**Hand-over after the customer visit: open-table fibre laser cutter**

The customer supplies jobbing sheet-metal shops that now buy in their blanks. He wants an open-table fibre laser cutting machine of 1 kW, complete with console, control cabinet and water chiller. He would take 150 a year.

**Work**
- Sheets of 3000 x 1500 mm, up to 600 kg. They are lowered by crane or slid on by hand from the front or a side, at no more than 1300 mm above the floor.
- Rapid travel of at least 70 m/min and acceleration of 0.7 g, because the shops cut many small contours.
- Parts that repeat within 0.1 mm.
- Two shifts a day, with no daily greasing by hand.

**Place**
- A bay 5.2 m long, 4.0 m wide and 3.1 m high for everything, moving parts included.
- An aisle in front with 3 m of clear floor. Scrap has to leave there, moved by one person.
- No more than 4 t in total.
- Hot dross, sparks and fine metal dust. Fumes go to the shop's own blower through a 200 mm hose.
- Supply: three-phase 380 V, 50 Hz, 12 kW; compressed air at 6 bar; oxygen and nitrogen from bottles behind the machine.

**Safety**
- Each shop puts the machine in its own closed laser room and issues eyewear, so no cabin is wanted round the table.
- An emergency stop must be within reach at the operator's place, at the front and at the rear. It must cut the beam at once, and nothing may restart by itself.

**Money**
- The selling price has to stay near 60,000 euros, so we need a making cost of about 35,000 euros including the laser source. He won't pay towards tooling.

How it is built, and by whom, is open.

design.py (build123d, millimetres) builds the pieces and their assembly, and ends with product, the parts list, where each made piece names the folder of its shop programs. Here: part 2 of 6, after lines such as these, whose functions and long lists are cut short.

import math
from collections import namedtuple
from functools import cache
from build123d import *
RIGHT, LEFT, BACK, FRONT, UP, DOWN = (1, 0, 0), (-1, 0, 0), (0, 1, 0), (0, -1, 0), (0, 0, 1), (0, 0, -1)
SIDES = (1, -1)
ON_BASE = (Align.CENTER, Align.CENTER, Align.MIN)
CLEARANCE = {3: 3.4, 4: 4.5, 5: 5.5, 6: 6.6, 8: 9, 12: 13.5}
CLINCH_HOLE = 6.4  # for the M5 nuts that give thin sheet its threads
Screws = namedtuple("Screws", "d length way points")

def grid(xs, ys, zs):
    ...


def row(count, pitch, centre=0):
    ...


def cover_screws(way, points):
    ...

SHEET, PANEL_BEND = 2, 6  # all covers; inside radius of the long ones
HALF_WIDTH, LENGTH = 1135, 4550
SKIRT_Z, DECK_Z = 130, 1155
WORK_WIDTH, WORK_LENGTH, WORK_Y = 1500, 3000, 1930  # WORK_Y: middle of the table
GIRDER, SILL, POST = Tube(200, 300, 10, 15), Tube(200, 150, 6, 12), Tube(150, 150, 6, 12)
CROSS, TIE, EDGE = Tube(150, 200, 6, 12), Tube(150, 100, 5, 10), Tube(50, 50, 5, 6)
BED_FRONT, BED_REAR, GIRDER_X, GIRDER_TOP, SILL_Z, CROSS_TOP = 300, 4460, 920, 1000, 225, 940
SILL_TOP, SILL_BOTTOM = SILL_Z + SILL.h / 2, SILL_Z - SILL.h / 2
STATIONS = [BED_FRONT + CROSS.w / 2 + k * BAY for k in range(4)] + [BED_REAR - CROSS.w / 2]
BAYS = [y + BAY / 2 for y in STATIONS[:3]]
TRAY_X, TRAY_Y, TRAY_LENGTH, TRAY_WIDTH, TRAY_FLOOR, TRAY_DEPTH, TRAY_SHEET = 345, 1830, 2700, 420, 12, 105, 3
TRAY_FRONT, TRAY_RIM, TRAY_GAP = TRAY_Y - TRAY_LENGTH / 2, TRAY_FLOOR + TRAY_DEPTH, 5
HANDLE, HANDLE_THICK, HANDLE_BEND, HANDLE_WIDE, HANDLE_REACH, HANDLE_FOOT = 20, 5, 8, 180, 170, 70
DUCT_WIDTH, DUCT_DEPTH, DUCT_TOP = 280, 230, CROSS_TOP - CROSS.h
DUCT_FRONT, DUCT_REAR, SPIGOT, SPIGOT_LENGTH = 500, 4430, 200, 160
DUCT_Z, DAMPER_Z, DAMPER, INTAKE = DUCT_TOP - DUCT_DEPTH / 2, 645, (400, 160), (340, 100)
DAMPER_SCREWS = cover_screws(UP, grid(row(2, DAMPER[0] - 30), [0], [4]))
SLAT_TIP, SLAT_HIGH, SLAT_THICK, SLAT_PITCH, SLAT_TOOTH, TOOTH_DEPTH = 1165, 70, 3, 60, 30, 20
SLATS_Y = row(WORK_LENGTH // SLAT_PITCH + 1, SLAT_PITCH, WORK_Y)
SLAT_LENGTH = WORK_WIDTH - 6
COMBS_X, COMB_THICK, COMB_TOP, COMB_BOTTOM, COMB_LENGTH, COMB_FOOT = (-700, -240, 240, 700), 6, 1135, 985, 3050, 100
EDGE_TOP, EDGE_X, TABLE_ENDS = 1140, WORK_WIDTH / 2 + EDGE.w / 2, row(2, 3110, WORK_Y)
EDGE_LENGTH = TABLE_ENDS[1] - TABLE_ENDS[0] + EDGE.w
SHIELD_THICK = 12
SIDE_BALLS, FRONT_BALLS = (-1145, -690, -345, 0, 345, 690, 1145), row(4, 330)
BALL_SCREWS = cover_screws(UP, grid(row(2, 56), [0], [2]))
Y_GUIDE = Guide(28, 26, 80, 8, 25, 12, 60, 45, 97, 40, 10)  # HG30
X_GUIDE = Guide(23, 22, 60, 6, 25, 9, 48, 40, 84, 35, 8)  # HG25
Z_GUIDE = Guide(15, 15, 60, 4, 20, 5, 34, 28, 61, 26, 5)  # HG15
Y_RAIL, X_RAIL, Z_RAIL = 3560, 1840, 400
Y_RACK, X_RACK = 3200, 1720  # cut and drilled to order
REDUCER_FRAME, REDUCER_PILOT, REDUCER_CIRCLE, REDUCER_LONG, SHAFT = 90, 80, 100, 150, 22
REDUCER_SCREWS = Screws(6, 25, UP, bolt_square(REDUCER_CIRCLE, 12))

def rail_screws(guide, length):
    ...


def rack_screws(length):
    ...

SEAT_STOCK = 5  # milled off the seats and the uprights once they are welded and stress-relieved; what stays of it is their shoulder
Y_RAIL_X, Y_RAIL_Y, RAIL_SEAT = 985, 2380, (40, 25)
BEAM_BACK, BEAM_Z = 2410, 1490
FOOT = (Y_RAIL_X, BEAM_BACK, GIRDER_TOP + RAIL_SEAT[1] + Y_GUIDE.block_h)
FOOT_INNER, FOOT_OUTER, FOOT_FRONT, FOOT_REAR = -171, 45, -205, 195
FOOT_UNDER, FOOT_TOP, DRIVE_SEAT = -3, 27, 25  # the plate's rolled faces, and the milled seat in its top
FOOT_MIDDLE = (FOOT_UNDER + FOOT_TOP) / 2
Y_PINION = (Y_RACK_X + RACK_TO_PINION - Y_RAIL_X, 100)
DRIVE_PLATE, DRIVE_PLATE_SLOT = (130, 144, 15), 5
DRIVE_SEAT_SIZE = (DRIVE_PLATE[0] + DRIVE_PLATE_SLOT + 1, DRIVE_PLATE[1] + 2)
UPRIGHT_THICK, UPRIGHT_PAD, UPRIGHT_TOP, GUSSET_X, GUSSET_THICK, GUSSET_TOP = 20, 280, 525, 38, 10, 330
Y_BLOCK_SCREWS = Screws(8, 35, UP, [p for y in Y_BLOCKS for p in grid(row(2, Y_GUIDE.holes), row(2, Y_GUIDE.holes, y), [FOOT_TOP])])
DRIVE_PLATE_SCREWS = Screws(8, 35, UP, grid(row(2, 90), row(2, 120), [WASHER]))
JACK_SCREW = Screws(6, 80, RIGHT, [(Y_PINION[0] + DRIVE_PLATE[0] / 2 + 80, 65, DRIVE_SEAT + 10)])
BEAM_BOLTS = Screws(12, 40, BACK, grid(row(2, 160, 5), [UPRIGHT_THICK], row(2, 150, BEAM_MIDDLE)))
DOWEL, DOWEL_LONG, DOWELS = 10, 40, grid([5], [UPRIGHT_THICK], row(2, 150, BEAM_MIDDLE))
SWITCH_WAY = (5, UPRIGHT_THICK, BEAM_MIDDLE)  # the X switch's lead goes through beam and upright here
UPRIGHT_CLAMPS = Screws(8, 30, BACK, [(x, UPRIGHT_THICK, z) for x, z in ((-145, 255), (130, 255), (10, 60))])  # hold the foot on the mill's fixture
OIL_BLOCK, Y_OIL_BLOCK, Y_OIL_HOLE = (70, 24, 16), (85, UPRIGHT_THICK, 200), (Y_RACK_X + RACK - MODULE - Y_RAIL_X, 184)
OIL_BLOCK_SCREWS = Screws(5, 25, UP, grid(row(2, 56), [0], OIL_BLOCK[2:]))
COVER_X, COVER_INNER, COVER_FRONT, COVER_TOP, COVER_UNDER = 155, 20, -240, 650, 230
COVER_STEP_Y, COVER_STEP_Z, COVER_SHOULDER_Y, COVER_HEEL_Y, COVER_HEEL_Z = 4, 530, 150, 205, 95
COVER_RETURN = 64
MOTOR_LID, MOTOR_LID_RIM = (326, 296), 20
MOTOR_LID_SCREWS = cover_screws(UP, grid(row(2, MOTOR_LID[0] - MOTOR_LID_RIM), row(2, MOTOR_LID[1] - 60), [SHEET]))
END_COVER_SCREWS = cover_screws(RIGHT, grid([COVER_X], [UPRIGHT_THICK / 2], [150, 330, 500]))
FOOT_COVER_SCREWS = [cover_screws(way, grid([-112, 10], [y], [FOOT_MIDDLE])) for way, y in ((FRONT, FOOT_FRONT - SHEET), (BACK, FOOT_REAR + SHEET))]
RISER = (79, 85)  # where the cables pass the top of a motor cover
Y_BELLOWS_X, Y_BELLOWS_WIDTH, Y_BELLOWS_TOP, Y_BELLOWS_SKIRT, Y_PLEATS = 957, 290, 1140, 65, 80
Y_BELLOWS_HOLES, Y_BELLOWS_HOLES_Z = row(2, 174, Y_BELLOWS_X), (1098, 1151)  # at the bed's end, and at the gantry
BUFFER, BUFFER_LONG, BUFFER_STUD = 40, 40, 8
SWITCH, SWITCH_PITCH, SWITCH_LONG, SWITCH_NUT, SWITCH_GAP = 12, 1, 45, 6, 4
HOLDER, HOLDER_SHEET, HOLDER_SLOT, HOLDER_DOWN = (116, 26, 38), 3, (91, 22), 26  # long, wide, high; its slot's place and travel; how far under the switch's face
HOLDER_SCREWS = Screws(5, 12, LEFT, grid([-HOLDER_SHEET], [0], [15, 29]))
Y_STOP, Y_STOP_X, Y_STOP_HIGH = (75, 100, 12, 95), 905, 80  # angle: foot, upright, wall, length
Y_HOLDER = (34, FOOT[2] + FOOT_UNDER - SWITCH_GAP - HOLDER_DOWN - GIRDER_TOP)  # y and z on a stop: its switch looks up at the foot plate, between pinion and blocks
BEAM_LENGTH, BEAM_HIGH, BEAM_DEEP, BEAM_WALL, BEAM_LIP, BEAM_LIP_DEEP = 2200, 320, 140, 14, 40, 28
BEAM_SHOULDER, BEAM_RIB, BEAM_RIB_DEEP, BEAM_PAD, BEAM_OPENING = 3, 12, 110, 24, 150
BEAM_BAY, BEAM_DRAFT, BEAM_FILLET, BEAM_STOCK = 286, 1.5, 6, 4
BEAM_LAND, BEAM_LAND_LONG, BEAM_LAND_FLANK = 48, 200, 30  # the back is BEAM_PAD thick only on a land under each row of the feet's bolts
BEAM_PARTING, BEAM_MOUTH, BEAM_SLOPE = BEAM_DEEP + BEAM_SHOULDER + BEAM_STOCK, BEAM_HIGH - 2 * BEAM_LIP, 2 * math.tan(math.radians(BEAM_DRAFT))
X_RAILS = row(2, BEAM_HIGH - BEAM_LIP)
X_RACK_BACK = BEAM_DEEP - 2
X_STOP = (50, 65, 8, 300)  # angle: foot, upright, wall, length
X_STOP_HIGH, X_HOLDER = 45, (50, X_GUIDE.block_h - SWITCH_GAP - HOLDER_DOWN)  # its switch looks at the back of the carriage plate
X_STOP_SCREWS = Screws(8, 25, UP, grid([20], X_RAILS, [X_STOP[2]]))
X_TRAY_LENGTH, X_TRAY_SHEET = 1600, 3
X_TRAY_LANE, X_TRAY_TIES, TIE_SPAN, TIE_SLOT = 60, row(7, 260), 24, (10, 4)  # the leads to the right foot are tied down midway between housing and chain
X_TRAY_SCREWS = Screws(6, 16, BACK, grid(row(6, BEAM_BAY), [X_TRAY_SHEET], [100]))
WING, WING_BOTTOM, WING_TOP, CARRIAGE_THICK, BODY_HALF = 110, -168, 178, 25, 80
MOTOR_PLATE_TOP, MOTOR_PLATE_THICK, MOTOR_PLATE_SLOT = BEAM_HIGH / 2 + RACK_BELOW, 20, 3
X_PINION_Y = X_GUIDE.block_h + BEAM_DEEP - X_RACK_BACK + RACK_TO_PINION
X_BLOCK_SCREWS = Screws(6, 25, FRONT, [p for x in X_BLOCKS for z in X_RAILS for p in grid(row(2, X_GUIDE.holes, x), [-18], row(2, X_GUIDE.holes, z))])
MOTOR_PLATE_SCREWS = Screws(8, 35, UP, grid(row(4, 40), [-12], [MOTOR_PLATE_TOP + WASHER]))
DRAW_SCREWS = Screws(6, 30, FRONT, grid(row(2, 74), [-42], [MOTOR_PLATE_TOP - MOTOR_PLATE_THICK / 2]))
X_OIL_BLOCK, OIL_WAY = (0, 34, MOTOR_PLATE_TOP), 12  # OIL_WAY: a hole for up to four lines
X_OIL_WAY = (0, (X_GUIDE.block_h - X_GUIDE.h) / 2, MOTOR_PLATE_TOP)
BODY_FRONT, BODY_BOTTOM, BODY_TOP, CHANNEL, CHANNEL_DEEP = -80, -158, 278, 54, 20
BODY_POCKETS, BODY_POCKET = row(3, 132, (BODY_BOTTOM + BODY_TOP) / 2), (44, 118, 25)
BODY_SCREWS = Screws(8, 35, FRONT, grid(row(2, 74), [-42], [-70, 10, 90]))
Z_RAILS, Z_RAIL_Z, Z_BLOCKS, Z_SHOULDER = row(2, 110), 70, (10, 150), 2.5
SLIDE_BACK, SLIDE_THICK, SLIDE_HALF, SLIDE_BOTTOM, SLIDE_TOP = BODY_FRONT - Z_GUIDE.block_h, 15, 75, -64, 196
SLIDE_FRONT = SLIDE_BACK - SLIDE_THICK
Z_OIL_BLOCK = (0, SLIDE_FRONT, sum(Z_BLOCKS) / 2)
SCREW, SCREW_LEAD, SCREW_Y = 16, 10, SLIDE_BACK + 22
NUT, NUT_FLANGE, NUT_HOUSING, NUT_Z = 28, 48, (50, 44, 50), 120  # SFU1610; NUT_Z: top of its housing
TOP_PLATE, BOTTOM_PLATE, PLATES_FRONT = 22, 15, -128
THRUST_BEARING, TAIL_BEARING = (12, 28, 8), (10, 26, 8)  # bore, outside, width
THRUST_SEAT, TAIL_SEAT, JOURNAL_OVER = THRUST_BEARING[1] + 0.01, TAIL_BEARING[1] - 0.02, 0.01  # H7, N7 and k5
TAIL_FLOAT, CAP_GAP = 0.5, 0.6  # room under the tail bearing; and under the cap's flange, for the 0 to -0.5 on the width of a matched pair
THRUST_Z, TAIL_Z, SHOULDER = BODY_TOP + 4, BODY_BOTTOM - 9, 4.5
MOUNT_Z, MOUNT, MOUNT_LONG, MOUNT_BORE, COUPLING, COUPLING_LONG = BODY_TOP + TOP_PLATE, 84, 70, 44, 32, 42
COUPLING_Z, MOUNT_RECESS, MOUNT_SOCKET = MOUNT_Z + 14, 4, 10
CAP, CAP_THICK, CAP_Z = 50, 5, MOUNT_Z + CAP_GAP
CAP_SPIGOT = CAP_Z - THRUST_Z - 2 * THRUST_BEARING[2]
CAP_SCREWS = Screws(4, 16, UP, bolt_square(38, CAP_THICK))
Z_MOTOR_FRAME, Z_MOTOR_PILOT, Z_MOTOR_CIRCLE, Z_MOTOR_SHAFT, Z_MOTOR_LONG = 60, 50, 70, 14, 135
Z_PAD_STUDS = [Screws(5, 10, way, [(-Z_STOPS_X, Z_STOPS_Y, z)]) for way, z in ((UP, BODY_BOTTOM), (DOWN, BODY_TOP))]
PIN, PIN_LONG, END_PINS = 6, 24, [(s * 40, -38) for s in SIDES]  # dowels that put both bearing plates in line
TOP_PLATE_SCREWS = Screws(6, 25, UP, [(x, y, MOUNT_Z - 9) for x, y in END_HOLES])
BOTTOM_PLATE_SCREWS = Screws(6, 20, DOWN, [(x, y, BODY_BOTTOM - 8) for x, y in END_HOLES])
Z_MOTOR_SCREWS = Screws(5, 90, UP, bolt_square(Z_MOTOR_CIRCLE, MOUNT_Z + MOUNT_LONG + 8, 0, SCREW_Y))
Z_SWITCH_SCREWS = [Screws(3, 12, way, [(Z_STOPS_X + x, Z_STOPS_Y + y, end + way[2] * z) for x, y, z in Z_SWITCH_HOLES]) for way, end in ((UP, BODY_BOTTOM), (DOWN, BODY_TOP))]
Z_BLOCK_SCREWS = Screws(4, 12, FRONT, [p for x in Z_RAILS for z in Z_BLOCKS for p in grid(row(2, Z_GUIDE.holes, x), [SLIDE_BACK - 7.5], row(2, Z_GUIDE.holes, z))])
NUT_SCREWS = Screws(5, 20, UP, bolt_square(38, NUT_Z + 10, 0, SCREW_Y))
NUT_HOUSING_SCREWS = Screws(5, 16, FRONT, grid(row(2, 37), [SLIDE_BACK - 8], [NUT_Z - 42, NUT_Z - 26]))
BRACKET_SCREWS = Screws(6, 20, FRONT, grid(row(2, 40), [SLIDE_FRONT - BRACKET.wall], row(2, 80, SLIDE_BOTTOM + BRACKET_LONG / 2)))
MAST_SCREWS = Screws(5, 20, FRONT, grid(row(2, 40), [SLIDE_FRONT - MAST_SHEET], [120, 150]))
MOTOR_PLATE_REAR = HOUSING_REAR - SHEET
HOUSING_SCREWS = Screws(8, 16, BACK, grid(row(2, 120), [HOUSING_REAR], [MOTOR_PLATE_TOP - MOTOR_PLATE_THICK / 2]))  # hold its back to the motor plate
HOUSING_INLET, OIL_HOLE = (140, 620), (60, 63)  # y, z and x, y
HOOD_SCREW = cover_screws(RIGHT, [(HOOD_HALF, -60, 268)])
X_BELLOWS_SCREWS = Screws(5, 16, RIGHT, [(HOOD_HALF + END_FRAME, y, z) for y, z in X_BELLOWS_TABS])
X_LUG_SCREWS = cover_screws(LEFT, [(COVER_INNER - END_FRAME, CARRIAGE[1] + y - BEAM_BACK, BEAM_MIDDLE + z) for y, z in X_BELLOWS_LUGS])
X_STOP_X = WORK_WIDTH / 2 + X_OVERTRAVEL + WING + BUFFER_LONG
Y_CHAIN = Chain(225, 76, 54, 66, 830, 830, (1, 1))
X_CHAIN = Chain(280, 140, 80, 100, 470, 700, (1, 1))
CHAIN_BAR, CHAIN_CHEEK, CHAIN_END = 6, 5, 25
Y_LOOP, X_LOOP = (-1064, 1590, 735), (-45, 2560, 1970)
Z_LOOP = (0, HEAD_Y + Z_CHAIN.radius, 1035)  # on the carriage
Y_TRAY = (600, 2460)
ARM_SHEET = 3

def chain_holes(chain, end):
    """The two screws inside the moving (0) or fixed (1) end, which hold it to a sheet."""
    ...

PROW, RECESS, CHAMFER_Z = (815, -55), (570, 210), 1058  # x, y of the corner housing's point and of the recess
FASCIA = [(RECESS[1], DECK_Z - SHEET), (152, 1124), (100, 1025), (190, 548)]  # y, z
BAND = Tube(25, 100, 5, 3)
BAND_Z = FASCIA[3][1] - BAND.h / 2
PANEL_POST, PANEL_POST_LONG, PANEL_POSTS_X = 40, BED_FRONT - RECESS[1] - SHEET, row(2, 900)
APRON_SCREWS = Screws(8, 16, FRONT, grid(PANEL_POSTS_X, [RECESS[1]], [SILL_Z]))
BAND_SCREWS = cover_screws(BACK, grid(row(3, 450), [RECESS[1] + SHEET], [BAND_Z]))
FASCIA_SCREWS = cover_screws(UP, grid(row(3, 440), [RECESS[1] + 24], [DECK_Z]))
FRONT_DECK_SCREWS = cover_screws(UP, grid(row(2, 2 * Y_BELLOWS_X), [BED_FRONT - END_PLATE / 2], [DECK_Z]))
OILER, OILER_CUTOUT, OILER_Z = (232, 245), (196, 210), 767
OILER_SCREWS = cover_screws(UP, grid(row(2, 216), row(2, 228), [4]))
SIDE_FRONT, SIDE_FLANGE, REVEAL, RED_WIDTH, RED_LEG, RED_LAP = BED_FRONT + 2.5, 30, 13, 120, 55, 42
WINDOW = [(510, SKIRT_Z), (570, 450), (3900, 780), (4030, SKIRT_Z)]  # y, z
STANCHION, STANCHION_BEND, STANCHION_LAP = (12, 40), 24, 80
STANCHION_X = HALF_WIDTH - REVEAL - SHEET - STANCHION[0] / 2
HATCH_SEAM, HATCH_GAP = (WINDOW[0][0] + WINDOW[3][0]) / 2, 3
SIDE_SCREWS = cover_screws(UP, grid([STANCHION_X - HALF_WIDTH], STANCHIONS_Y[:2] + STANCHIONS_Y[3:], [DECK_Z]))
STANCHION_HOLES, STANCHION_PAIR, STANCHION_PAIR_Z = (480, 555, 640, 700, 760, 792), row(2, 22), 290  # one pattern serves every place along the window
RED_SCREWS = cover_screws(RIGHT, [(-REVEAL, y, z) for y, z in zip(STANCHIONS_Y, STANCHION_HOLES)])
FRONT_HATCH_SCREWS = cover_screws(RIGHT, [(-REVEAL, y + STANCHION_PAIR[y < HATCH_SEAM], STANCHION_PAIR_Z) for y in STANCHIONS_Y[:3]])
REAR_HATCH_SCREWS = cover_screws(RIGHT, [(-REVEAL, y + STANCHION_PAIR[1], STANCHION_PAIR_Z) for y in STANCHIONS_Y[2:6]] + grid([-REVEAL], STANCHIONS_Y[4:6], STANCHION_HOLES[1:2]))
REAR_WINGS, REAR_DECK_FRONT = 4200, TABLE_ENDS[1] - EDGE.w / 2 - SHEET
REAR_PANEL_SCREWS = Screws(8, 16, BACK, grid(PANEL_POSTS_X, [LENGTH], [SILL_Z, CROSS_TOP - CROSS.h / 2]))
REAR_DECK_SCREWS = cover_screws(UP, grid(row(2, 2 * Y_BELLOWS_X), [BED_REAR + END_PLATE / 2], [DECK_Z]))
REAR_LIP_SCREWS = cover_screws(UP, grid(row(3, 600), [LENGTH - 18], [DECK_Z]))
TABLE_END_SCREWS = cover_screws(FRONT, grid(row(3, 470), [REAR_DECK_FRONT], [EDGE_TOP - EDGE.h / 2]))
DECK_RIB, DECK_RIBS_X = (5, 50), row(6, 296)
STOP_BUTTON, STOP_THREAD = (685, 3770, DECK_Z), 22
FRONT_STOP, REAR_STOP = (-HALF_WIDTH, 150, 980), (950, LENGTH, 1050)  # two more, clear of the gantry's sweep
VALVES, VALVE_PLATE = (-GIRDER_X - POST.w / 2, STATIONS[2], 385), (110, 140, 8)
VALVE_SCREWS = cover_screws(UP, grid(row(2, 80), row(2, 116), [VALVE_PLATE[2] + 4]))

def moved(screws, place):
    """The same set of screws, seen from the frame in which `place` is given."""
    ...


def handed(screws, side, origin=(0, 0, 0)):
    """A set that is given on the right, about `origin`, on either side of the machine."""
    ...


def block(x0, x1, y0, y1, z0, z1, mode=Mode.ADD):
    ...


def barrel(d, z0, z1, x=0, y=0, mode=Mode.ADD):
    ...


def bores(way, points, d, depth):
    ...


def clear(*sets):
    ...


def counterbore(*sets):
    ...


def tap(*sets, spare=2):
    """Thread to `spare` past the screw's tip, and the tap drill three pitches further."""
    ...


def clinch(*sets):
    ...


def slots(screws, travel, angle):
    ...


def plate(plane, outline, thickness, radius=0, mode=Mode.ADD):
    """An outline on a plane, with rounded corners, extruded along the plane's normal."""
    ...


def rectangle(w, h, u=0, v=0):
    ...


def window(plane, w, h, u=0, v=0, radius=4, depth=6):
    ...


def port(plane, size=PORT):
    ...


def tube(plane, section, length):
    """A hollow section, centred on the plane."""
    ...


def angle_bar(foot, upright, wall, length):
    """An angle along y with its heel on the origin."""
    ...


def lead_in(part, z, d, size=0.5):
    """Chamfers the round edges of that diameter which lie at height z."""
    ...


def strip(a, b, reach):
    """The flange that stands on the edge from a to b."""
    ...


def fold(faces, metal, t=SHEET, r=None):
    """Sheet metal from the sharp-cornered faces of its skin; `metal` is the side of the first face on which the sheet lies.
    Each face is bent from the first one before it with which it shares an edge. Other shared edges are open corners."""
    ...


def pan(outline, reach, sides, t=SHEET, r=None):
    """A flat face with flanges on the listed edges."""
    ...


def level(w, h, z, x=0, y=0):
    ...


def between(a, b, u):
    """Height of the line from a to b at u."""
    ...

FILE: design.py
def make_tray_partition():
    """Keeps the open zone from drawing air through the other chutes."""
    half, floor = TRAY_WIDTH / 2 - TRAY_SHEET, TRAY_FLOOR + TRAY_SHEET
    edge = [(half - PANEL_BEND, floor), (half, floor + PANEL_BEND), (half, TRAY_RIM)]
    with BuildPart() as part:
        plate(Plane.XZ.offset(-TRAY_SHEET / 2), edge + [(-x, z) for x, z in edge[::-1]], TRAY_SHEET)
    return part.part


def make_tray_handle():
    """A flat bar whose feet are welded on the tray's front wall, under its rim. It reaches to a finger's length behind the apron."""
    half = HANDLE_WIDE / 2
    side = [(half + HANDLE_FOOT, 0), (half, 0), (half, -HANDLE_REACH)]
    profile = side + [(-x, y) for x, y in side[::-1]]
    with BuildPart() as part:
        fold([strip((*a, 0), (*b, 0), (0, 0, -HANDLE)) for a, b in zip(profile, profile[1:])], FRONT, HANDLE_THICK, HANDLE_BEND)
    return part.part


def make_duct():
    """The fume duct under the table, with an intake from each hopper. The origin is on the floor, under the machine's front."""
    with BuildPart() as part:
        pan(level(DUCT_WIDTH, DUCT_REAR - DUCT_FRONT, DUCT_TOP - DUCT_DEPTH, 0, (DUCT_FRONT + DUCT_REAR) / 2), (0, 0, DUCT_DEPTH - SHEET), (1, 3), r=PANEL_BEND)
        for place in damper_places():
            window(Plane(place), *INTAKE)
            clinch(moved(DAMPER_SCREWS, place))
    return part.part


def damper_places():
    return [Plane((s * DUCT_WIDTH / 2, y, DAMPER_Z), x_dir=(0, s, 0), z_dir=(s, 0, 0)).location for s in SIDES for y in BAYS]


def make_duct_lid():
    with BuildPart() as part:
        pan(level(DUCT_WIDTH, DUCT_REAR - DUCT_FRONT + 4 * SHEET, DUCT_TOP, 0, (DUCT_FRONT + DUCT_REAR) / 2), (0, 0, -DUCT_DEPTH), (0, 2))
        bores(BACK, [(0, DUCT_REAR + 2 * SHEET, DUCT_Z)], SPIGOT - 4 * SHEET, 2 * SHEET)
    return part.part


def make_spigot():
    """Takes the 200 mm hose of the shop's blower and filter."""
    with BuildPart() as part:
        barrel(SPIGOT, 0, SPIGOT_LENGTH)
        barrel(SPIGOT - 2 * SHEET, 0, SPIGOT_LENGTH, mode=Mode.SUBTRACT)
    return part.part


def make_shield():
    """Keeps the beam and the sparks off the girder, with an air gap behind it."""
    with BuildPart() as part:
        Box(SHIELD_THICK, EDGE_LENGTH, EDGE_TOP - EDGE.h - CROSS_TOP, align=ON_BASE)
    return part.part


def make_table_edge():
    with BuildPart() as part:
        tube(Plane.YZ, EDGE, EDGE_LENGTH)
        tap(*[moved(BALL_SCREWS, Pos(x, 0, EDGE.h / 2)) for x in SIDE_BALLS])
    return part.part


def make_table_front():
    with BuildPart() as part:
        tube(Plane.YZ, EDGE, WORK_WIDTH)
        tap(*[moved(BALL_SCREWS, Pos(x, 0, EDGE.h / 2)) for x in FRONT_BALLS])
    return part.part


def make_table_rear():
    with BuildPart() as part:
        tube(Plane.YZ, EDGE, WORK_WIDTH)
        tap(moved(TABLE_END_SCREWS, Pos(0, -TABLE_ENDS[1], EDGE.h / 2 - EDGE_TOP)))
    return part.part


def make_comb():
    """Its slots hold the slats. Its feet stand on the cross members, through their caps, so that it lifts out."""
    half = COMB_LENGTH / 2
    with BuildPart() as part:
        block(-COMB_THICK / 2, COMB_THICK / 2, -half, half, COMB_BOTTOM, COMB_TOP)
        for y in STATIONS[:4]:
            block(-COMB_THICK / 2, COMB_THICK / 2, max(y - WORK_Y - COMB_FOOT / 2, -half), min(y - WORK_Y + COMB_FOOT / 2, half), CROSS_TOP, COMB_BOTTOM)
        with Locations(*[(0, y - WORK_Y, SLAT_TIP - SLAT_HIGH) for y in SLATS_Y]):
            Box(COMB_THICK, SLAT_THICK + 0.4, SLAT_HIGH, align=ON_BASE, mode=Mode.SUBTRACT)
    return part.part


def make_slat():
    root, half = SLAT_HIGH - TOOTH_DEPTH, SLAT_LENGTH / 2
    teeth = [(x + dx, z) for x in row(SLAT_LENGTH // SLAT_TOOTH, SLAT_TOOTH) for dx, z in ((-13, root), (-1, SLAT_HIGH), (1, SLAT_HIGH), (13, root))]
    with BuildPart() as part:
        plate(Plane.XZ.offset(-SLAT_THICK / 2), [(half, root), (half, 0), (-half, 0), (-half, root), *teeth], SLAT_THICK)
    return part.part


def make_y_stop():
    """Carries a buffer, and on whichever side lies outward a switch holder."""
    with BuildPart() as part:
        angle_bar(*Y_STOP)
        bores(LEFT, [(0, 0, Y_STOP_HIGH)], BUFFER_STUD, Y_STOP[2])
        tap(*[moved(HOLDER_SCREWS, Pos(0, s * Y_HOLDER[0], Y_HOLDER[1])) for s in SIDES], spare=Y_STOP[2])
    return part.part


def make_switch_holder():
    """Screwed to the face of a stop; its slot sets the tripping point."""
    long, wide, high = HOLDER
    heel = [(0, s * wide / 2, 0) for s in SIDES]
    with BuildPart() as part:
        fold([strip(*heel, (-long, 0, 0)), strip(*heel, (0, 0, high))], UP, HOLDER_SHEET)
        with BuildSketch():
            with Locations((-HOLDER_SLOT[0], 0)):
                SlotCenterToCenter(HOLDER_SLOT[1], SWITCH + 0.5)
        extrude(amount=HOLDER_SHEET, mode=Mode.SUBTRACT)
        clear(HOLDER_SCREWS)
    return part.part


def make_deck_rib():
    """Under the rear cover and deck, from the table's rear tube to the last cross member."""
    front, rear, top, (thick, deep) = TABLE_ENDS[1] + EDGE.w / 2, LENGTH - SIDE_FLANGE - 5, DECK_Z - SHEET, DECK_RIB
    with BuildPart() as part:
        block(-thick / 2, thick / 2, front, rear, top - deep, top)
        block(-thick / 2, thick / 2, STATIONS[4] - deep / 2, STATIONS[4] + deep / 2, CROSS_TOP, top)
    return part.part


def make_stanchion():
    """Laps under the sill and carries the side cladding. The origin is on the floor, under the upright."""
    reach, foot = STANCHION_X - GIRDER_X - SILL.w / 2 + STANCHION_LAP, SILL_BOTTOM - STANCHION[0] / 2
    with BuildPart() as part:
        with BuildLine(Plane.XZ) as path:
            FilletPolyline((-reach, foot), (0, foot), (0, DECK_Z - SHEET), radius=STANCHION_BEND)
        with BuildSketch(Plane.XY.offset(DECK_Z - SHEET)):
            Rectangle(*STANCHION)
        sweep(path=path.wire())
        bores(RIGHT, grid([STANCHION[0] / 2], [0], STANCHION_HOLES) + grid([STANCHION[0] / 2], STANCHION_PAIR, [STANCHION_PAIR_Z]), 5, STANCHION[0])
        tap(cover_screws(UP, [(0, 0, DECK_Z)]))
    return part.part


def make_panel_post():
    with BuildPart() as part:
        barrel(PANEL_POST, -PANEL_POST_LONG, 0)
        tap(Screws(8, 16, UP, [(0, 0, SHEET)]))
    return part.part


def make_valve_plate():
    with BuildPart() as part:
        plate(Plane.XY, rectangle(*VALVE_PLATE[:2]), VALVE_PLATE[2], 5)
        tap(VALVE_SCREWS)
    return part.part


def y_chain_place():
    return Plane(Y_LOOP, x_dir=FRONT, z_dir=LEFT).location


def x_chain_place():
    return Plane(X_LOOP, x_dir=RIGHT, z_dir=FRONT).location


def z_chain_place():
    """On the carriage."""
    return Plane(Z_LOOP, x_dir=UP, z_dir=RIGHT).location


def chain_screws(chain, end, place):
    return moved(chain_holes(chain, end), place)


def make_y_chain_tray():
    """The origin lies under the chain's middle, level with the machine's front."""
    floor, outer = Y_LOOP[2] - Y_CHAIN.radius - Y_CHAIN.h / 2, STANCHION_X - STANCHION[0] / 2 + Y_LOOP[0]
    with BuildPart() as part:
        pan(level(2 * outer, Y_TRAY[1] - Y_TRAY[0], floor - ARM_SHEET, 0, sum(Y_TRAY) / 2), (0, 0, 40), (1, 3), ARM_SHEET)
        clinch(chain_screws(Y_CHAIN, 1, Pos(-Y_LOOP[0], 0, 0) * y_chain_place()))
    return part.part


# ================================================================ front cladding, about the machine's origin

def chamfer_z(y):
    return between((0, CHAMFER_Z), (RECESS[1], DECK_Z), y)


def recess_half(y):
    return between(RECESS[::-1], PROW[::-1], y)


def corner_housing():
    under = lambda y: chamfer_z(y) - SHEET - 0.7
    plan = [(HALF_WIDTH, 0), PROW, RECESS]
    wall = lambda a, b: [(*a, SKIRT_Z), (*b, SKIRT_Z), (*b, under(b[1])), (*a, under(a[1]))]
    side = [(HALF_WIDTH, y, z) for y, z in ((0, SKIRT_Z), (0, under(0)), (RECESS[1], under(RECESS[1])), (BED_FRONT + 2, DECK_Z - SHEET), (BED_FRONT + 2, SKIRT_Z))]
    fold([wall(*plan[:2]), wall(*plan[1:]), side], BACK)


def make_corner_right():
    with BuildPart() as part:
        corner_housing()
    return part.part


def oiler_place():
    outer, point = Vector(-HALF_WIDTH, 0, OILER_Z), Vector(-PROW[0], PROW[1], OILER_Z)
    return Plane((outer + point) / 2, x_dir=point - outer, z_dir=(point - outer).cross(Vector(UP))).location


def make_corner_left():
    with BuildPart() as part:
        corner_housing()
        mirror(about=Plane.YZ, mode=Mode.REPLACE)
        window(Plane(oiler_place()), *OILER_CUTOUT)
        clinch(moved(OILER_SCREWS, oiler_place()))
        bores(LEFT, [FRONT_STOP], STOP_THREAD + 0.5, SHEET)
    return part.part


def make_front_deck():
    """The strip in front of the table, with the sloping tops of both corner housings."""
    slope = [(RECESS[0], RECESS[1]), PROW, (HALF_WIDTH, 0), (HALF_WIDTH, RECESS[1])]
    with BuildPart() as part:
        fold([level(2 * HALF_WIDTH, BED_FRONT + 2 - RECESS[1], DECK_Z, 0, (BED_FRONT + 2 + RECESS[1]) / 2)]
             + [[(s * x, y, chamfer_z(y)) for x, y in slope] for s in SIDES], DOWN)
        clear(FASCIA_SCREWS, FRONT_DECK_SCREWS)
    return part.part


def make_apron():
    half, top, notch = RECESS[0], DECK_Z - SHEET, RECESS[0] - 70
    face = [(x, RECESS[1], z) for x, z in ((-half, SKIRT_Z), (half, SKIRT_Z), (half, top), (notch, top), (notch, top - 4), (-notch, top - 4), (-notch, top), (-half, top))]
    with BuildPart() as part:
        pan(face, (0, 25, 0), [0])
        clear(APRON_SCREWS, BAND_SCREWS)
    return part.part


def make_fascia():
    """Its top lip slides under the deck; its lower lip lies on the red band."""
    rows = [[(s * (recess_half(y) - 4), y, z) for s in SIDES] for y, z in FASCIA]
    lip = [(s * (RECESS[0] - 80), *FASCIA[0]) for s in SIDES]
    heel = [(s * (RECESS[0] - 6), *FASCIA[3]) for s in SIDES]
    with BuildPart() as part:
        fold([a + b[::-1] for a, b in zip(rows, rows[1:])][::-1] + [strip(*lip, (0, 36, 0)), strip(*heel, (0, RECESS[1] - FASCIA[3][0] - 1, 0))], BACK, r=PANEL_BEND)
        clinch(FASCIA_SCREWS)
    return part.part


def band_mitre():
    return round(math.degrees(math.atan((PROW[0] - RECESS[0]) / (RECESS[1] - PROW[1]))))


def band_half():
    return round(recess_half(RECESS[1] - BAND.w / 2)) - 2


def make_front_band():
    """Mitred to the walls of the recess."""
    slant = math.tan(math.radians(band_mitre())) * BAND.w
    with BuildPart() as part:
        tube(Plane.YZ, BAND, 2 * band_half() + 2 * slant)
        ends = [(band_half() + slant, -BAND.w), (band_half() - slant, BAND.w)]
        plate(Plane.XY.offset(-BAND.h), ends + [(-x, y) for x, y in ends[::-1]], 2 * BAND.h, mode=Mode.INTERSECT)
        tap(moved(BAND_SCREWS, Pos(0, BAND.w / 2 - RECESS[1], -BAND_Z)))
    return part.part


# ================================================================ side cladding; the origin is on the floor, under the front corner

def window_z(y):
    return between(WINDOW[1], WINDOW[2], y)


def reveal(a, b, trim_a, trim_b):
    a, b = Vector(0, *a), Vector(0, *b)
    way = (b - a).normalized()
    return strip(a + way * trim_a, b - way * trim_b, (-REVEAL, 0, 0))


def make_side_right():
    face = [(0, y, z) for y, z in ((LENGTH, SKIRT_Z), (LENGTH, DECK_Z), (SIDE_FRONT, DECK_Z), (SIDE_FRONT, SKIRT_Z), *WINDOW)]
    with BuildPart() as part:
        fold([face, *[strip(*face[k:k + 2], (-SIDE_FLANGE, 0, 0)) for k in (1, 0)],
              reveal(*WINDOW[1:3], 16, 16), reveal(*WINDOW[:2], 0, 16), reveal(*WINDOW[2:], 16, 0)], LEFT, r=PANEL_BEND)
        clear(SIDE_SCREWS)
    return part.part


def make_side_left():
    return mirror(make_side_right(), Plane.YZ)


def window_line(leg, down):
    """The window's outline, moved `leg` inward and `down`."""
    front, rear = [round(between(foot[::-1], corner[::-1], corner[1] - down)) + way * leg for foot, corner, way in ((*WINDOW[:2], 1), (*WINDOW[:1:-1], -1))]
    return [(WINDOW[0][0] + leg, SKIRT_Z), (front, window_z(front) - down), (rear, window_z(rear) - down), (WINDOW[3][0] - leg, SKIRT_Z)]


def side_plate(outline, screws):
    with BuildPart() as part:
        plate(Plane.YZ.offset(-REVEAL - SHEET), outline, SHEET)
        clear(screws)
    return part.part


def make_red_frame():
    return side_plate(window_line(RED_LEG, RED_WIDTH) + window_line(-20, -RED_LAP)[::-1], RED_SCREWS)


def hatch_outline(rear):
    """The window inside its red frame, before or behind the seam."""
    corners, seam = window_line(RED_LEG + 1, RED_WIDTH + 1), HATCH_SEAM + (HATCH_GAP if rear else -HATCH_GAP) / 2
    return (corners[:1:-1] if rear else corners[:2]) + [(seam, window_z(seam) - RED_WIDTH - 1), (seam, SKIRT_Z)]


def make_hatch_front():
    """Comes off to reach the Y chain's loop."""
    return side_plate(hatch_outline(False), FRONT_HATCH_SCREWS)


def make_hatch_rear():
    """Comes off to reach the gas valves and the Y chain's fixed end."""
    return side_plate(hatch_outline(True), REAR_HATCH_SCREWS)


# ================================================================ rear cladding, about the machine's origin

def make_rear_panel():
    half = HALF_WIDTH - SIDE_FLANGE - 1
    with BuildPart() as part:
        pan([(x, LENGTH, z) for x, z in ((-half, SKIRT_Z), (half, SKIRT_Z), (half, DECK_Z - SHEET), (-half, DECK_Z - SHEET))], (0, -SIDE_FLANGE, 0), (0, 2), r=PANEL_BEND)
        bores(BACK, [(0, LENGTH, DUCT_Z)], SPIGOT + 6, SHEET)
        bores(BACK, [REAR_STOP], STOP_THREAD + 0.5, SHEET)
        clear(REAR_PANEL_SCREWS)
        clinch(REAR_LIP_SCREWS)
    return part.part


def make_rear_deck():
    with BuildPart() as part:
        half = HALF_WIDTH - SIDE_FLANGE - 1
        block(-half, half, REAR_WINGS, LENGTH, DECK_Z - SHEET, DECK_Z)
        clear(REAR_DECK_SCREWS, REAR_LIP_SCREWS)
    return part.part


def make_rear_cover():
    """Lies on the deck ribs between the bellows; its lip is screwed to the table's rear tube."""
    half, rear = EDGE_X + EDGE.w / 2, REAR_WINGS - HATCH_GAP
    lip = [(s * (WORK_WIDTH / 2 - 2), REAR_DECK_FRONT, DECK_Z) for s in SIDES]
    with BuildPart() as part:
        fold([level(2 * half, rear - REAR_DECK_FRONT, DECK_Z, 0, (rear + REAR_DECK_FRONT) / 2), strip(*lip, (0, 0, -60))], DOWN)
        clear(TABLE_END_SCREWS)
        bores(UP, [STOP_BUTTON], STOP_THREAD + 0.5, SHEET)
    return part.part


# ================================================================ gantry feet

def y_drive_place():
    return Pos(*Y_PINION, DRIVE_SEAT + DRIVE_PLATE[2])


def y_arm_screws():
    return Screws(6, 16, RIGHT, grid([FOOT_OUTER + ARM_SHEET], row(2, 36, Y_LOOP[1] + Y_CHAIN.moving - CHAIN_END - BEAM_BACK), [FOOT_MIDDLE]))


def y_oil_place(side=1):
    """On a gantry foot."""
    return Plane((side * Y_OIL_BLOCK[0], *Y_OIL_BLOCK[1:]), x_dir=LEFT, z_dir=BACK).location


def on_side(part, side):
    return part if side > 0 else mirror(part, Plane.YZ)


def block_shoulder(side):
    """The right foot is the master and lies against its blocks; the left one has room, and follows the beam."""
    return -Y_GUIDE.block_w / 2 - (side < 0)


def foot_blank():
    with BuildPart() as part:
        block(FOOT_INNER, FOOT_OUTER, FOOT_FRONT, FOOT_REAR, FOOT_UNDER, FOOT_TOP)
        chamfer(part.edges().filter_by(Axis.Z), 4)
        barrel(REDUCER_PILOT + 6, FOOT_UNDER, FOOT_TOP, *Y_PINION, Mode.SUBTRACT)
    return part.part


def foot_plate(side):
    with BuildPart() as part:
        add(foot_blank())
        block(block_shoulder(side), FOOT_OUTER, FOOT_FRONT, FOOT_REAR, FOOT_UNDER, 0, Mode.SUBTRACT)
        plate(Plane.XY.offset(DRIVE_SEAT), rectangle(*DRIVE_SEAT_SIZE, *Y_PINION), FOOT_TOP - DRIVE_SEAT, 6, Mode.SUBTRACT)
        clear(Y_BLOCK_SCREWS)
        barrel(CLEARANCE[5], FOOT_UNDER, FOOT_TOP, *Y_OIL_HOLE, Mode.SUBTRACT)
        tap(moved(DRIVE_PLATE_SCREWS, y_drive_place()), spare=12)
        tap(*FOOT_COVER_SCREWS, y_arm_screws())
    return on_side(part.part, side)


def make_foot_plate_right():
    return foot_plate(1)


def make_foot_plate_left():
    return foot_plate(-1)


def upright_blank():
    inner, wing, thick = FOOT_INNER + 6, COVER_X - SHEET, UPRIGHT_THICK + SEAT_STOCK
    with BuildPart() as part:
        plate(Plane.XZ.offset(-UPRIGHT_THICK), [(inner, FOOT_TOP), (FOOT_OUTER, FOOT_TOP), (FOOT_OUTER, COVER_HEEL_Z), (wing, COVER_HEEL_Z + 30), (wing, UPRIGHT_TOP), (inner, UPRIGHT_TOP)], thick)
        window(Plane.XZ, 120, 170, Y_PINION[0] + 15, 140, 20, thick)
    return part.part


def make_foot_upright_right():
    """Its pad for the beam is milled square to the foot's block seat after welding."""
    with BuildPart() as part:
        add(upright_blank())
        block(FOOT_INNER, COVER_X, -SEAT_STOCK, 0, UPRIGHT_PAD, UPRIGHT_TOP, Mode.SUBTRACT)
        clear(BEAM_BOLTS, UPRIGHT_CLAMPS)
        bores(BACK, DOWELS, DOWEL + 0.02, UPRIGHT_THICK)
        bores(BACK, [SWITCH_WAY], 18, UPRIGHT_THICK)
        tap(END_COVER_SCREWS)
        tap(moved(OIL_BLOCK_SCREWS, y_oil_place()), spare=UPRIGHT_THICK)
    return part.part


def make_foot_upright_left():
    return mirror(make_foot_upright_right(), Plane.YZ)


def make_foot_gusset():
    toe = FOOT_REAR - 15
    with BuildPart() as part:
        plate(Plane.YZ.offset(GUSSET_X - GUSSET_THICK / 2), [(UPRIGHT_THICK + 10, FOOT_TOP), (toe, FOOT_TOP), (toe, FOOT_TOP + 20), (UPRIGHT_THICK + 20, GUSSET_TOP),
                                                             (UPRIGHT_THICK, GUSSET_TOP), (UPRIGHT_THICK, FOOT_TOP + 10)], GUSSET_THICK)
        tap(JACK_SCREW)
    return part.part

def make_drive_plate():
    """Slides on its slots toward the rack; a jack screw sets the mesh."""
    with BuildPart() as part:
        plate(Plane.XY.offset(-DRIVE_PLATE[2]), rectangle(*DRIVE_PLATE[:2]), DRIVE_PLATE[2], 6)
        barrel(REDUCER_PILOT + 0.02, -DRIVE_PLATE[2], 0, mode=Mode.SUBTRACT)
        lead_in(part, 0, REDUCER_PILOT + 0.02)
        slots(DRIVE_PLATE_SCREWS, DRIVE_PLATE_SLOT, 0)
        tap(REDUCER_SCREWS)
    return part.part


def make_foot_cover_right():
    inner, front, rear = FOOT_INNER - SHEET, FOOT_FRONT - SHEET, FOOT_REAR + SHEET
    low, wide = Y_BELLOWS_X + Y_BELLOWS_WIDTH / 2 - Y_RAIL_X, COVER_X - SHEET - 1
    wall = [(inner, 0), (low, 0), (low, COVER_HEEL_Z), (wide, COVER_HEEL_Z), (wide, COVER_UNDER - 1), (inner, COVER_UNDER - 1)]
    with BuildPart() as part:
        fold([strip((inner, front, 0), (inner, rear, 0), (0, 0, COVER_UNDER - 1))] + [[(x, y, z) for x, z in wall] for y in (front, rear)], RIGHT)
        window(Plane.YZ.offset(inner), 180, 135, -40, 145)
        clear(*FOOT_COVER_SCREWS)
        for way, y in ((FRONT, front), (BACK, rear)):
            bores(way, [(x - Y_RAIL_X, y, Y_BELLOWS_HOLES_Z[1] - FOOT[2]) for x in Y_BELLOWS_HOLES], CLINCH_HOLE, SHEET)
    return part.part


def make_foot_cover_left():
    return mirror(make_foot_cover_right(), Plane.YZ)


def make_end_cover_right():
    outline = [(COVER_FRONT, COVER_UNDER), (COVER_FRONT, COVER_TOP), (COVER_STEP_Y, COVER_TOP), (COVER_STEP_Y, COVER_STEP_Z), (COVER_SHOULDER_Y, COVER_STEP_Z),
               (COVER_HEEL_Y, COVER_HEEL_Z), (FOOT_FRONT - SHEET, COVER_HEEL_Z), (FOOT_FRONT - SHEET, COVER_UNDER)]
    with BuildPart() as part:
        pan([(COVER_X, y, z) for y, z in outline], (COVER_INNER + SHEET - COVER_X, 0, 0), (0, 1))
        clear(END_COVER_SCREWS)
    return part.part


def make_bellows_frame():
    """The inner wall of an end cover, round the beam; an X bellows is screwed to it."""
    corner = COVER_FRONT + COVER_RETURN, COVER_TOP - COVER_RETURN - 4
    with BuildPart() as part:
        plate(Plane.YZ.offset(COVER_INNER), [(COVER_FRONT, COVER_UNDER), (corner[0], COVER_UNDER), corner, (COVER_STEP_Y, corner[1]), (COVER_STEP_Y, COVER_TOP), (COVER_FRONT, COVER_TOP)], SHEET)
        clinch(X_LUG_SCREWS)
    return part.part


def make_end_cover_left():
    return mirror(make_end_cover_right(), Plane.YZ)


def riser_place(side=1):
    """On a gantry foot."""
    return Pos(side * RISER[0], RISER[1], COVER_STEP_Z) * Rot(0, 0, 90)


def motor_lid_place(side=1):
    """On a gantry foot: the middle of the motor cover's sloping back, with y up the slope."""
    top, heel = Vector(0, COVER_SHOULDER_Y, COVER_STEP_Z), Vector(0, COVER_HEEL_Y, COVER_HEEL_Z)
    up = (top - heel).normalized()
    return Plane(top - up * (MOTOR_LID[1] / 2 + 6) + (side * (FOOT_INNER + COVER_X - 2 * SHEET) / 2, 0, 0), x_dir=LEFT, z_dir=Vector(LEFT).cross(up)).location


def make_motor_cover_right():
    inner, outer = FOOT_INNER - SHEET, COVER_X - SHEET
    hem = between((COVER_STEP_Z, COVER_SHOULDER_Y), (COVER_HEEL_Z, COVER_HEEL_Y), COVER_UNDER)
    profile = [(COVER_STEP_Y, COVER_STEP_Z), (COVER_SHOULDER_Y, COVER_STEP_Z), (hem, COVER_UNDER), (COVER_STEP_Y, COVER_UNDER)]
    wall = [(inner, y, z) for y, z in profile]
    across = (outer - inner, 0, 0)
    step = [(COVER_INNER + SHEET, COVER_STEP_Y, COVER_STEP_Z), (outer, COVER_STEP_Y, COVER_STEP_Z)]
    with BuildPart() as part:
        fold([strip(wall[0], wall[1], across), strip(*step, (0, 0, COVER_TOP - COVER_STEP_Z - 2 * SHEET)), strip(wall[1], wall[2], across), wall], DOWN)
        port(Plane(riser_place()))
        window(Plane(motor_lid_place()), MOTOR_LID[0] - 2 * MOTOR_LID_RIM, MOTOR_LID[1], 0, -10)
        clinch(moved(MOTOR_LID_SCREWS, motor_lid_place()))
    return part.part


def make_motor_lid():
    """Comes off to reach a Y motor, the jack screw and the oil block, with all cables left in place."""
    with BuildPart() as part:
        plate(Plane.XY, rectangle(*MOTOR_LID), SHEET, 3)
        clear(MOTOR_LID_SCREWS)
    return part.part


def make_motor_cover_left():
    return mirror(make_motor_cover_right(), Plane.YZ)


def make_y_chain_arm():
    """Hangs from the left foot and draws the Y chain."""
    screws = handed(y_arm_screws(), -1)
    chain = chain_screws(Y_CHAIN, 0, Pos(Y_RAIL_X, -FOOT[1], -FOOT[2]) * y_chain_place())
    y, z = chain.points[0][1], chain.points[0][2] + CHAIN_BAR
    heel = [(-FOOT_OUTER, y - 30, z), (-FOOT_OUTER, y + 30, z)]
    with BuildPart() as part:
        fold([strip(*heel, (0, 0, FOOT_TOP - z)), strip(*heel, (-70, 0, 0))], LEFT, ARM_SHEET)
        clear(screws)
        clinch(chain)
    return part.part


# ================================================================ beam

def beam_place():
    return Pos(0, BEAM_BACK, BEAM_Z) * Rot(90, 0, 0)


def x_rail_places():
    """On the beam."""
    return [Pos(0, y, BEAM_DEEP) for y in X_RAILS]


def x_rack_place():
    return Pos(0, BEAM_HIGH / 2, X_RACK_BACK) * Rot(-90, 0, 0)


def x_stop_places():
    return [Pos(s * X_STOP_X, 0, BEAM_DEEP) * Rot(0, 0, 90 - 90 * s) for s in SIDES]


def on_beam(points, side):
    """Holes of a foot's upright, seen from the beam."""
    return moved(handed(BEAM_BOLTS._replace(points=points), side, FOOT), beam_place().inverse())


def drafted(w, h, x, z0, z1, radius, floor=0, mode=Mode.ADD):
    """A block or pocket that is w by h at z1 and narrows down to z0."""
    less = (z1 - z0) * BEAM_SLOPE
    with BuildPart(mode=Mode.PRIVATE) as taper:
        for z, d in ((z0, less), (z1, 0)):
            with BuildSketch(Plane.XY.offset(z)):
                with Locations((x, 0)):
                    Rectangle(w - d, h - d)
        loft(ruled=True)
        if radius:
            fillet([e for e in taper.edges() if e.center().Z < z1 - 1 and (floor or e.center().Z > z0 + 1)], radius)
    add(taper.part, mode=mode)


def beam_outside():
    """The beam as it leaves the sand, with stock on its back and its rail face; the parting is the rail face."""
    under = BEAM_DEEP - BEAM_LIP_DEEP
    with BuildPart() as part:
        drafted(BEAM_LENGTH, BEAM_HIGH + 2 * BEAM_STOCK, 0, under, BEAM_PARTING, 0)
        drafted(BEAM_LENGTH - (BEAM_PARTING - under) * BEAM_SLOPE, BEAM_MOUTH + 2 * BEAM_WALL + 2, 0, -BEAM_STOCK, under, 0)
        fillet([e for e in part.edges().filter_by(Axis.X) if abs(e.center().Z - under) < 0.01 and abs(e.center().Y) < BEAM_MOUTH / 2 + BEAM_WALL + 2], BEAM_FILLET)
    return part.part


def beam_hollow():
    """What the core keeps free: the channel, the bays between its ribs, and their openings; the end bays leave the lands for the bolts."""
    between_ribs = BEAM_MOUTH - (BEAM_PARTING - BEAM_RIB_DEEP) * BEAM_SLOPE
    last_rib = 3 * BEAM_BAY + BEAM_RIB / 2
    with BuildPart() as part:
        drafted(BEAM_LENGTH + 100, BEAM_MOUTH, 0, BEAM_RIB_DEEP, BEAM_PARTING, 0)
        for x in row(6, BEAM_BAY):
            drafted(BEAM_BAY - BEAM_RIB, between_ribs, x, BEAM_WALL, BEAM_RIB_DEEP, BEAM_FILLET, True)
            with Locations((x, 0, -BEAM_STOCK)):
                Cone(BEAM_OPENING / 2, BEAM_OPENING / 2 + 0.6, BEAM_WALL + BEAM_STOCK, align=ON_BASE)
        for s in SIDES:
            drafted(400, between_ribs, s * (last_rib + 200), BEAM_WALL, BEAM_RIB_DEEP, BEAM_FILLET, True)
        with BuildSketch(Plane.XY.offset(BEAM_WALL)):
            with Locations(*[(x + s * BEAM_LAND_LONG / 2, y) for s in SIDES for x, y, _ in on_beam(BEAM_BOLTS.points[:2], s).points]):
                SlotCenterToCenter(BEAM_LAND_LONG, BEAM_LAND)
        extrude(amount=BEAM_PAD - BEAM_WALL, taper=BEAM_LAND_FLANK, mode=Mode.SUBTRACT)
        fillet([e for e in part.edges(Select.LAST) if abs(e.center().Z - BEAM_WALL) < 0.01], BEAM_FILLET)
        add(beam_outside(), mode=Mode.INTERSECT)
    return part.part


def make_beam():
    """A ribbed channel with round openings. Both rails lie against shoulders on its lips; the rack lies on the upper lip."""
    to_beam = beam_place().inverse()
    with BuildPart() as part:
        add(beam_outside())
        add(beam_hollow(), mode=Mode.SUBTRACT)
        block(-BEAM_LENGTH, BEAM_LENGTH, -BEAM_HIGH / 2, BEAM_HIGH / 2, 0, BEAM_DEEP + BEAM_SHOULDER, Mode.INTERSECT)
        block(-BEAM_LENGTH, BEAM_LENGTH, X_RAILS[0] - X_GUIDE.w / 2, X_RAILS[1] + X_GUIDE.w / 2, BEAM_DEEP, BEAM_DEEP + BEAM_SHOULDER, Mode.SUBTRACT)
        tap(*[moved(rail_screws(X_GUIDE, X_RAIL), place) for place in x_rail_places()], moved(rack_screws(X_RACK), x_rack_place()))
        tap(*[moved(X_STOP_SCREWS, place) for place in x_stop_places()], moved(X_TRAY_SCREWS, to_beam * Pos(0, BEAM_BACK, BEAM_Z)))
        for s in SIDES:
            tap(on_beam(BEAM_BOLTS.points, s), spare=6)
            bores(DOWN, on_beam(DOWELS, s).points, DOWEL - 0.02, UPRIGHT_THICK + BEAM_PAD)
            bores(DOWN, on_beam([SWITCH_WAY], s).points, 18, UPRIGHT_THICK + BEAM_PAD)
    return part.part


def make_x_stop():
    """Bridges the beam's lips, and carries a buffer and a switch holder."""
    with BuildPart() as part:
        angle_bar(*X_STOP)
        clear(X_STOP_SCREWS)
        bores(LEFT, [(0, 0, X_STOP_HIGH)], BUFFER_STUD, X_STOP[2])
        tap(moved(HOLDER_SCREWS, Pos(0, *X_HOLDER)))
    return part.part


def make_x_chain_tray():
    """The origin lies in the middle of the beam's back."""
    floor, rear = X_LOOP[2] - X_CHAIN.radius - X_CHAIN.h / 2 - BEAM_Z, X_LOOP[1] + X_CHAIN.w / 2 + 8 - BEAM_BACK
    profile = [(0, X_TRAY_SCREWS.points[0][2] - 15), (0, floor), (rear, floor), (rear, floor + 35)]
    with BuildPart() as part:
        fold([strip((-X_TRAY_LENGTH / 2, *a), (-X_TRAY_LENGTH / 2, *b), (X_TRAY_LENGTH, 0, 0)) for a, b in zip(profile, profile[1:])], BACK, X_TRAY_SHEET)
        clear(X_TRAY_SCREWS)
        for tie in grid(X_TRAY_TIES, row(2, TIE_SPAN, X_TRAY_LANE), [floor]):
            window(Plane(tie), *TIE_SLOT, radius=1)
        clinch(chain_screws(X_CHAIN, 1, Pos(0, -BEAM_BACK, -BEAM_Z) * x_chain_place()))
    return part.part


# ================================================================ carriage and Z axis, about the carriage's origin

def x_drive_place():
    return Pos(0, X_PINION_Y, MOTOR_PLATE_TOP) * Rot(0, 0, 90)


def z_rail_places():
    return [Plane((x, BODY_FRONT, Z_RAIL_Z), x_dir=UP, z_dir=FRONT).location for x in Z_RAILS]


def both(screws):
    return [handed(screws, s) for s in SIDES]


def make_carriage_plate():
    edge = [(WING, WING_BOTTOM), (WING, WING_TOP), (BODY_HALF, WING_TOP), (BODY_HALF, MOTOR_PLATE_TOP - MOTOR_PLATE_THICK)]
    with BuildPart() as part:
        plate(Plane.XZ, edge + [(-x, z) for x, z in edge[::-1]], CARRIAGE_THICK, 9)
        counterbore(X_BLOCK_SCREWS)
        tap(BODY_SCREWS, spare=8)
        tap(MOTOR_PLATE_SCREWS)
    return part.part


def make_motor_plate():
    """Carries the X drive and the white housing; two screws in the Z body draw it along its slots into mesh, and hold it there."""
    front, under = 2 - CARRIAGE_THICK, MOTOR_PLATE_TOP - MOTOR_PLATE_THICK
    with BuildPart() as part:
        plate(Plane.XY.offset(under), rectangle(2 * BODY_HALF, MOTOR_PLATE_REAR - front, 0, (MOTOR_PLATE_REAR + front) / 2), MOTOR_PLATE_THICK, 5)
        barrel(REDUCER_PILOT + 0.02, under, MOTOR_PLATE_TOP, 0, X_PINION_Y, Mode.SUBTRACT)
        lead_in(part, MOTOR_PLATE_TOP, REDUCER_PILOT + 0.02)
        slots(MOTOR_PLATE_SCREWS, MOTOR_PLATE_SLOT, 90)
        bores(UP, [X_OIL_WAY], OIL_WAY + 0.5, MOTOR_PLATE_THICK)
        bores(UP, [(*OIL_HOLE, MOTOR_PLATE_TOP)], CLEARANCE[5], MOTOR_PLATE_THICK)
        tap(moved(REDUCER_SCREWS, x_drive_place()), moved(OIL_BLOCK_SCREWS, Pos(X_OIL_BLOCK)), spare=12)
        tap(DRAW_SCREWS, HOUSING_SCREWS, *both(X_BELLOWS_SCREWS))
    return part.part


def end_pins(z):
    return [(x, y, z) for x, y in END_PINS]


def make_z_body():
    """Both rails lie against shoulders."""
    seats = Z_RAILS[1] + Z_GUIDE.w / 2
    with BuildPart() as part:
        block(-BODY_HALF, BODY_HALF, BODY_FRONT - Z_SHOULDER, -CARRIAGE_THICK, BODY_BOTTOM, BODY_TOP)
        block(-seats, seats, BODY_FRONT - Z_SHOULDER, BODY_FRONT, BODY_BOTTOM, BODY_TOP, Mode.SUBTRACT)
        block(-CHANNEL / 2, CHANNEL / 2, BODY_FRONT, BODY_FRONT + CHANNEL_DEEP, BODY_BOTTOM, BODY_TOP, Mode.SUBTRACT)
        for z in BODY_POCKETS:
            plate(Plane.XZ.offset(CARRIAGE_THICK), rectangle(*BODY_POCKET[:2], 0, z), BODY_POCKET[2], 9, Mode.SUBTRACT)
        counterbore(BODY_SCREWS, DRAW_SCREWS)
        for way, z in ((UP, BODY_TOP), (DOWN, BODY_BOTTOM)):
            bores(way, end_pins(z), PIN - 0.02, PIN_LONG / 2 + 4)
        tap(*[moved(rail_screws(Z_GUIDE, Z_RAIL), place) for place in z_rail_places()])
        tap(TOP_PLATE_SCREWS, BOTTOM_PLATE_SCREWS, *both(X_BELLOWS_SCREWS), *both(HOOD_SCREW))
    return part.part


def bearing_plate(z0, z1):
    plate(Plane.XY.offset(z0), rectangle(2 * BODY_HALF, -CARRIAGE_THICK - PLATES_FRONT, 0, (PLATES_FRONT - CARRIAGE_THICK) / 2), z1 - z0, 5)
    bores(UP, end_pins(z1), PIN + 0.02, z1 - z0)


def make_top_plate():
    """Holds the ball screw's pair of angular-contact bearings."""
    with BuildPart() as part:
        bearing_plate(BODY_TOP, MOUNT_Z)
        barrel(THRUST_SEAT - SHOULDER, BODY_TOP, MOUNT_Z, 0, SCREW_Y, Mode.SUBTRACT)
        barrel(THRUST_SEAT, THRUST_Z, MOUNT_Z, 0, SCREW_Y, Mode.SUBTRACT)
        lead_in(part, MOUNT_Z, THRUST_SEAT)
        counterbore(TOP_PLATE_SCREWS)
        tap(Z_MOTOR_SCREWS, moved(CAP_SCREWS, Pos(0, SCREW_Y, CAP_Z)), Z_SWITCH_SCREWS[1], Z_PAD_STUDS[1])
    return part.part


def make_bottom_plate():
    with BuildPart() as part:
        bearing_plate(BODY_BOTTOM - BOTTOM_PLATE, BODY_BOTTOM)
        barrel(TAIL_SEAT - SHOULDER, BODY_BOTTOM - BOTTOM_PLATE, BODY_BOTTOM, 0, SCREW_Y, Mode.SUBTRACT)
        barrel(TAIL_SEAT, TAIL_Z - TAIL_FLOAT, BODY_BOTTOM, 0, SCREW_Y, Mode.SUBTRACT)
        lead_in(part, BODY_BOTTOM, TAIL_SEAT)
        counterbore(BOTTOM_PLATE_SCREWS)
        tap(Z_SWITCH_SCREWS[0], Z_PAD_STUDS[0], spare=8)
    return part.part


def make_bearing_cap():
    """Its spigot bears on the thrust bearings' outer rings; the flange stays clear of the plate, so that its screws always clamp them."""
    with BuildPart() as part:
        barrel(CAP - 0.02, 0, CAP_THICK)
        barrel(THRUST_BEARING[1] - 0.04, -CAP_SPIGOT, 0)
        barrel(THRUST_BEARING[1] - SHOULDER, -CAP_SPIGOT, CAP_THICK, mode=Mode.SUBTRACT)
        clear(CAP_SCREWS)
    return part.part


def make_motor_mount():
    """Centred by the bearing cap; the side holes take the coupling's key."""
    with BuildPart() as part:
        barrel(MOUNT, 0, MOUNT_LONG)
        barrel(MOUNT_BORE, 0, MOUNT_LONG, mode=Mode.SUBTRACT)
        barrel(CAP + 0.02, 0, MOUNT_SOCKET, mode=Mode.SUBTRACT)
        barrel(Z_MOTOR_PILOT + 0.02, MOUNT_LONG - MOUNT_RECESS, MOUNT_LONG, mode=Mode.SUBTRACT)
        lead_in(part, 0, CAP + 0.02)
        lead_in(part, MOUNT_LONG, Z_MOTOR_PILOT + 0.02)
        clear(moved(Z_MOTOR_SCREWS, Pos(0, -SCREW_Y, -MOUNT_Z)))
        bores(FRONT, [(0, -MOUNT / 2, z - MOUNT_Z) for z in coupling_screws_z()], 22, MOUNT / 2)
    return part.part


def coupling_screws_z():
    return [COUPLING_Z + 8, COUPLING_Z + COUPLING_LONG - 8]


def make_nut_housing():
    """Its screws in the slide are tightened with the nut run up to the thrust bearings, so that the ball screw itself lines it up."""
    w, d, h = NUT_HOUSING
    with BuildPart() as part:
        plate(Plane.XY.offset(NUT_Z - h), rectangle(w, d, 0, SCREW_Y), h, 1)
        barrel(NUT + 0.02, NUT_Z - h, NUT_Z, 0, SCREW_Y, Mode.SUBTRACT)
        lead_in(part, NUT_Z, NUT + 0.02)
        tap(NUT_SCREWS, NUT_HOUSING_SCREWS)
    return part.part


def z_oil_place():
    return Plane(Z_OIL_BLOCK, x_dir=RIGHT, z_dir=FRONT).location


def make_slide_plate():
    with BuildPart() as part:
        plate(Plane.XZ.offset(-SLIDE_BACK), rectangle(2 * SLIDE_HALF, SLIDE_TOP - SLIDE_BOTTOM, 0, (SLIDE_TOP + SLIDE_BOTTOM) / 2), SLIDE_THICK, 5)
        counterbore(Z_BLOCK_SCREWS, NUT_HOUSING_SCREWS)
        tap(BRACKET_SCREWS, MAST_SCREWS, moved(OIL_BLOCK_SCREWS, z_oil_place()), spare=6)
        bores(FRONT, grid(Z_RAILS, [SLIDE_FRONT], Z_OIL_BLOCK[2:]), OIL_WAY + 0.5, SLIDE_THICK)
    return part.part
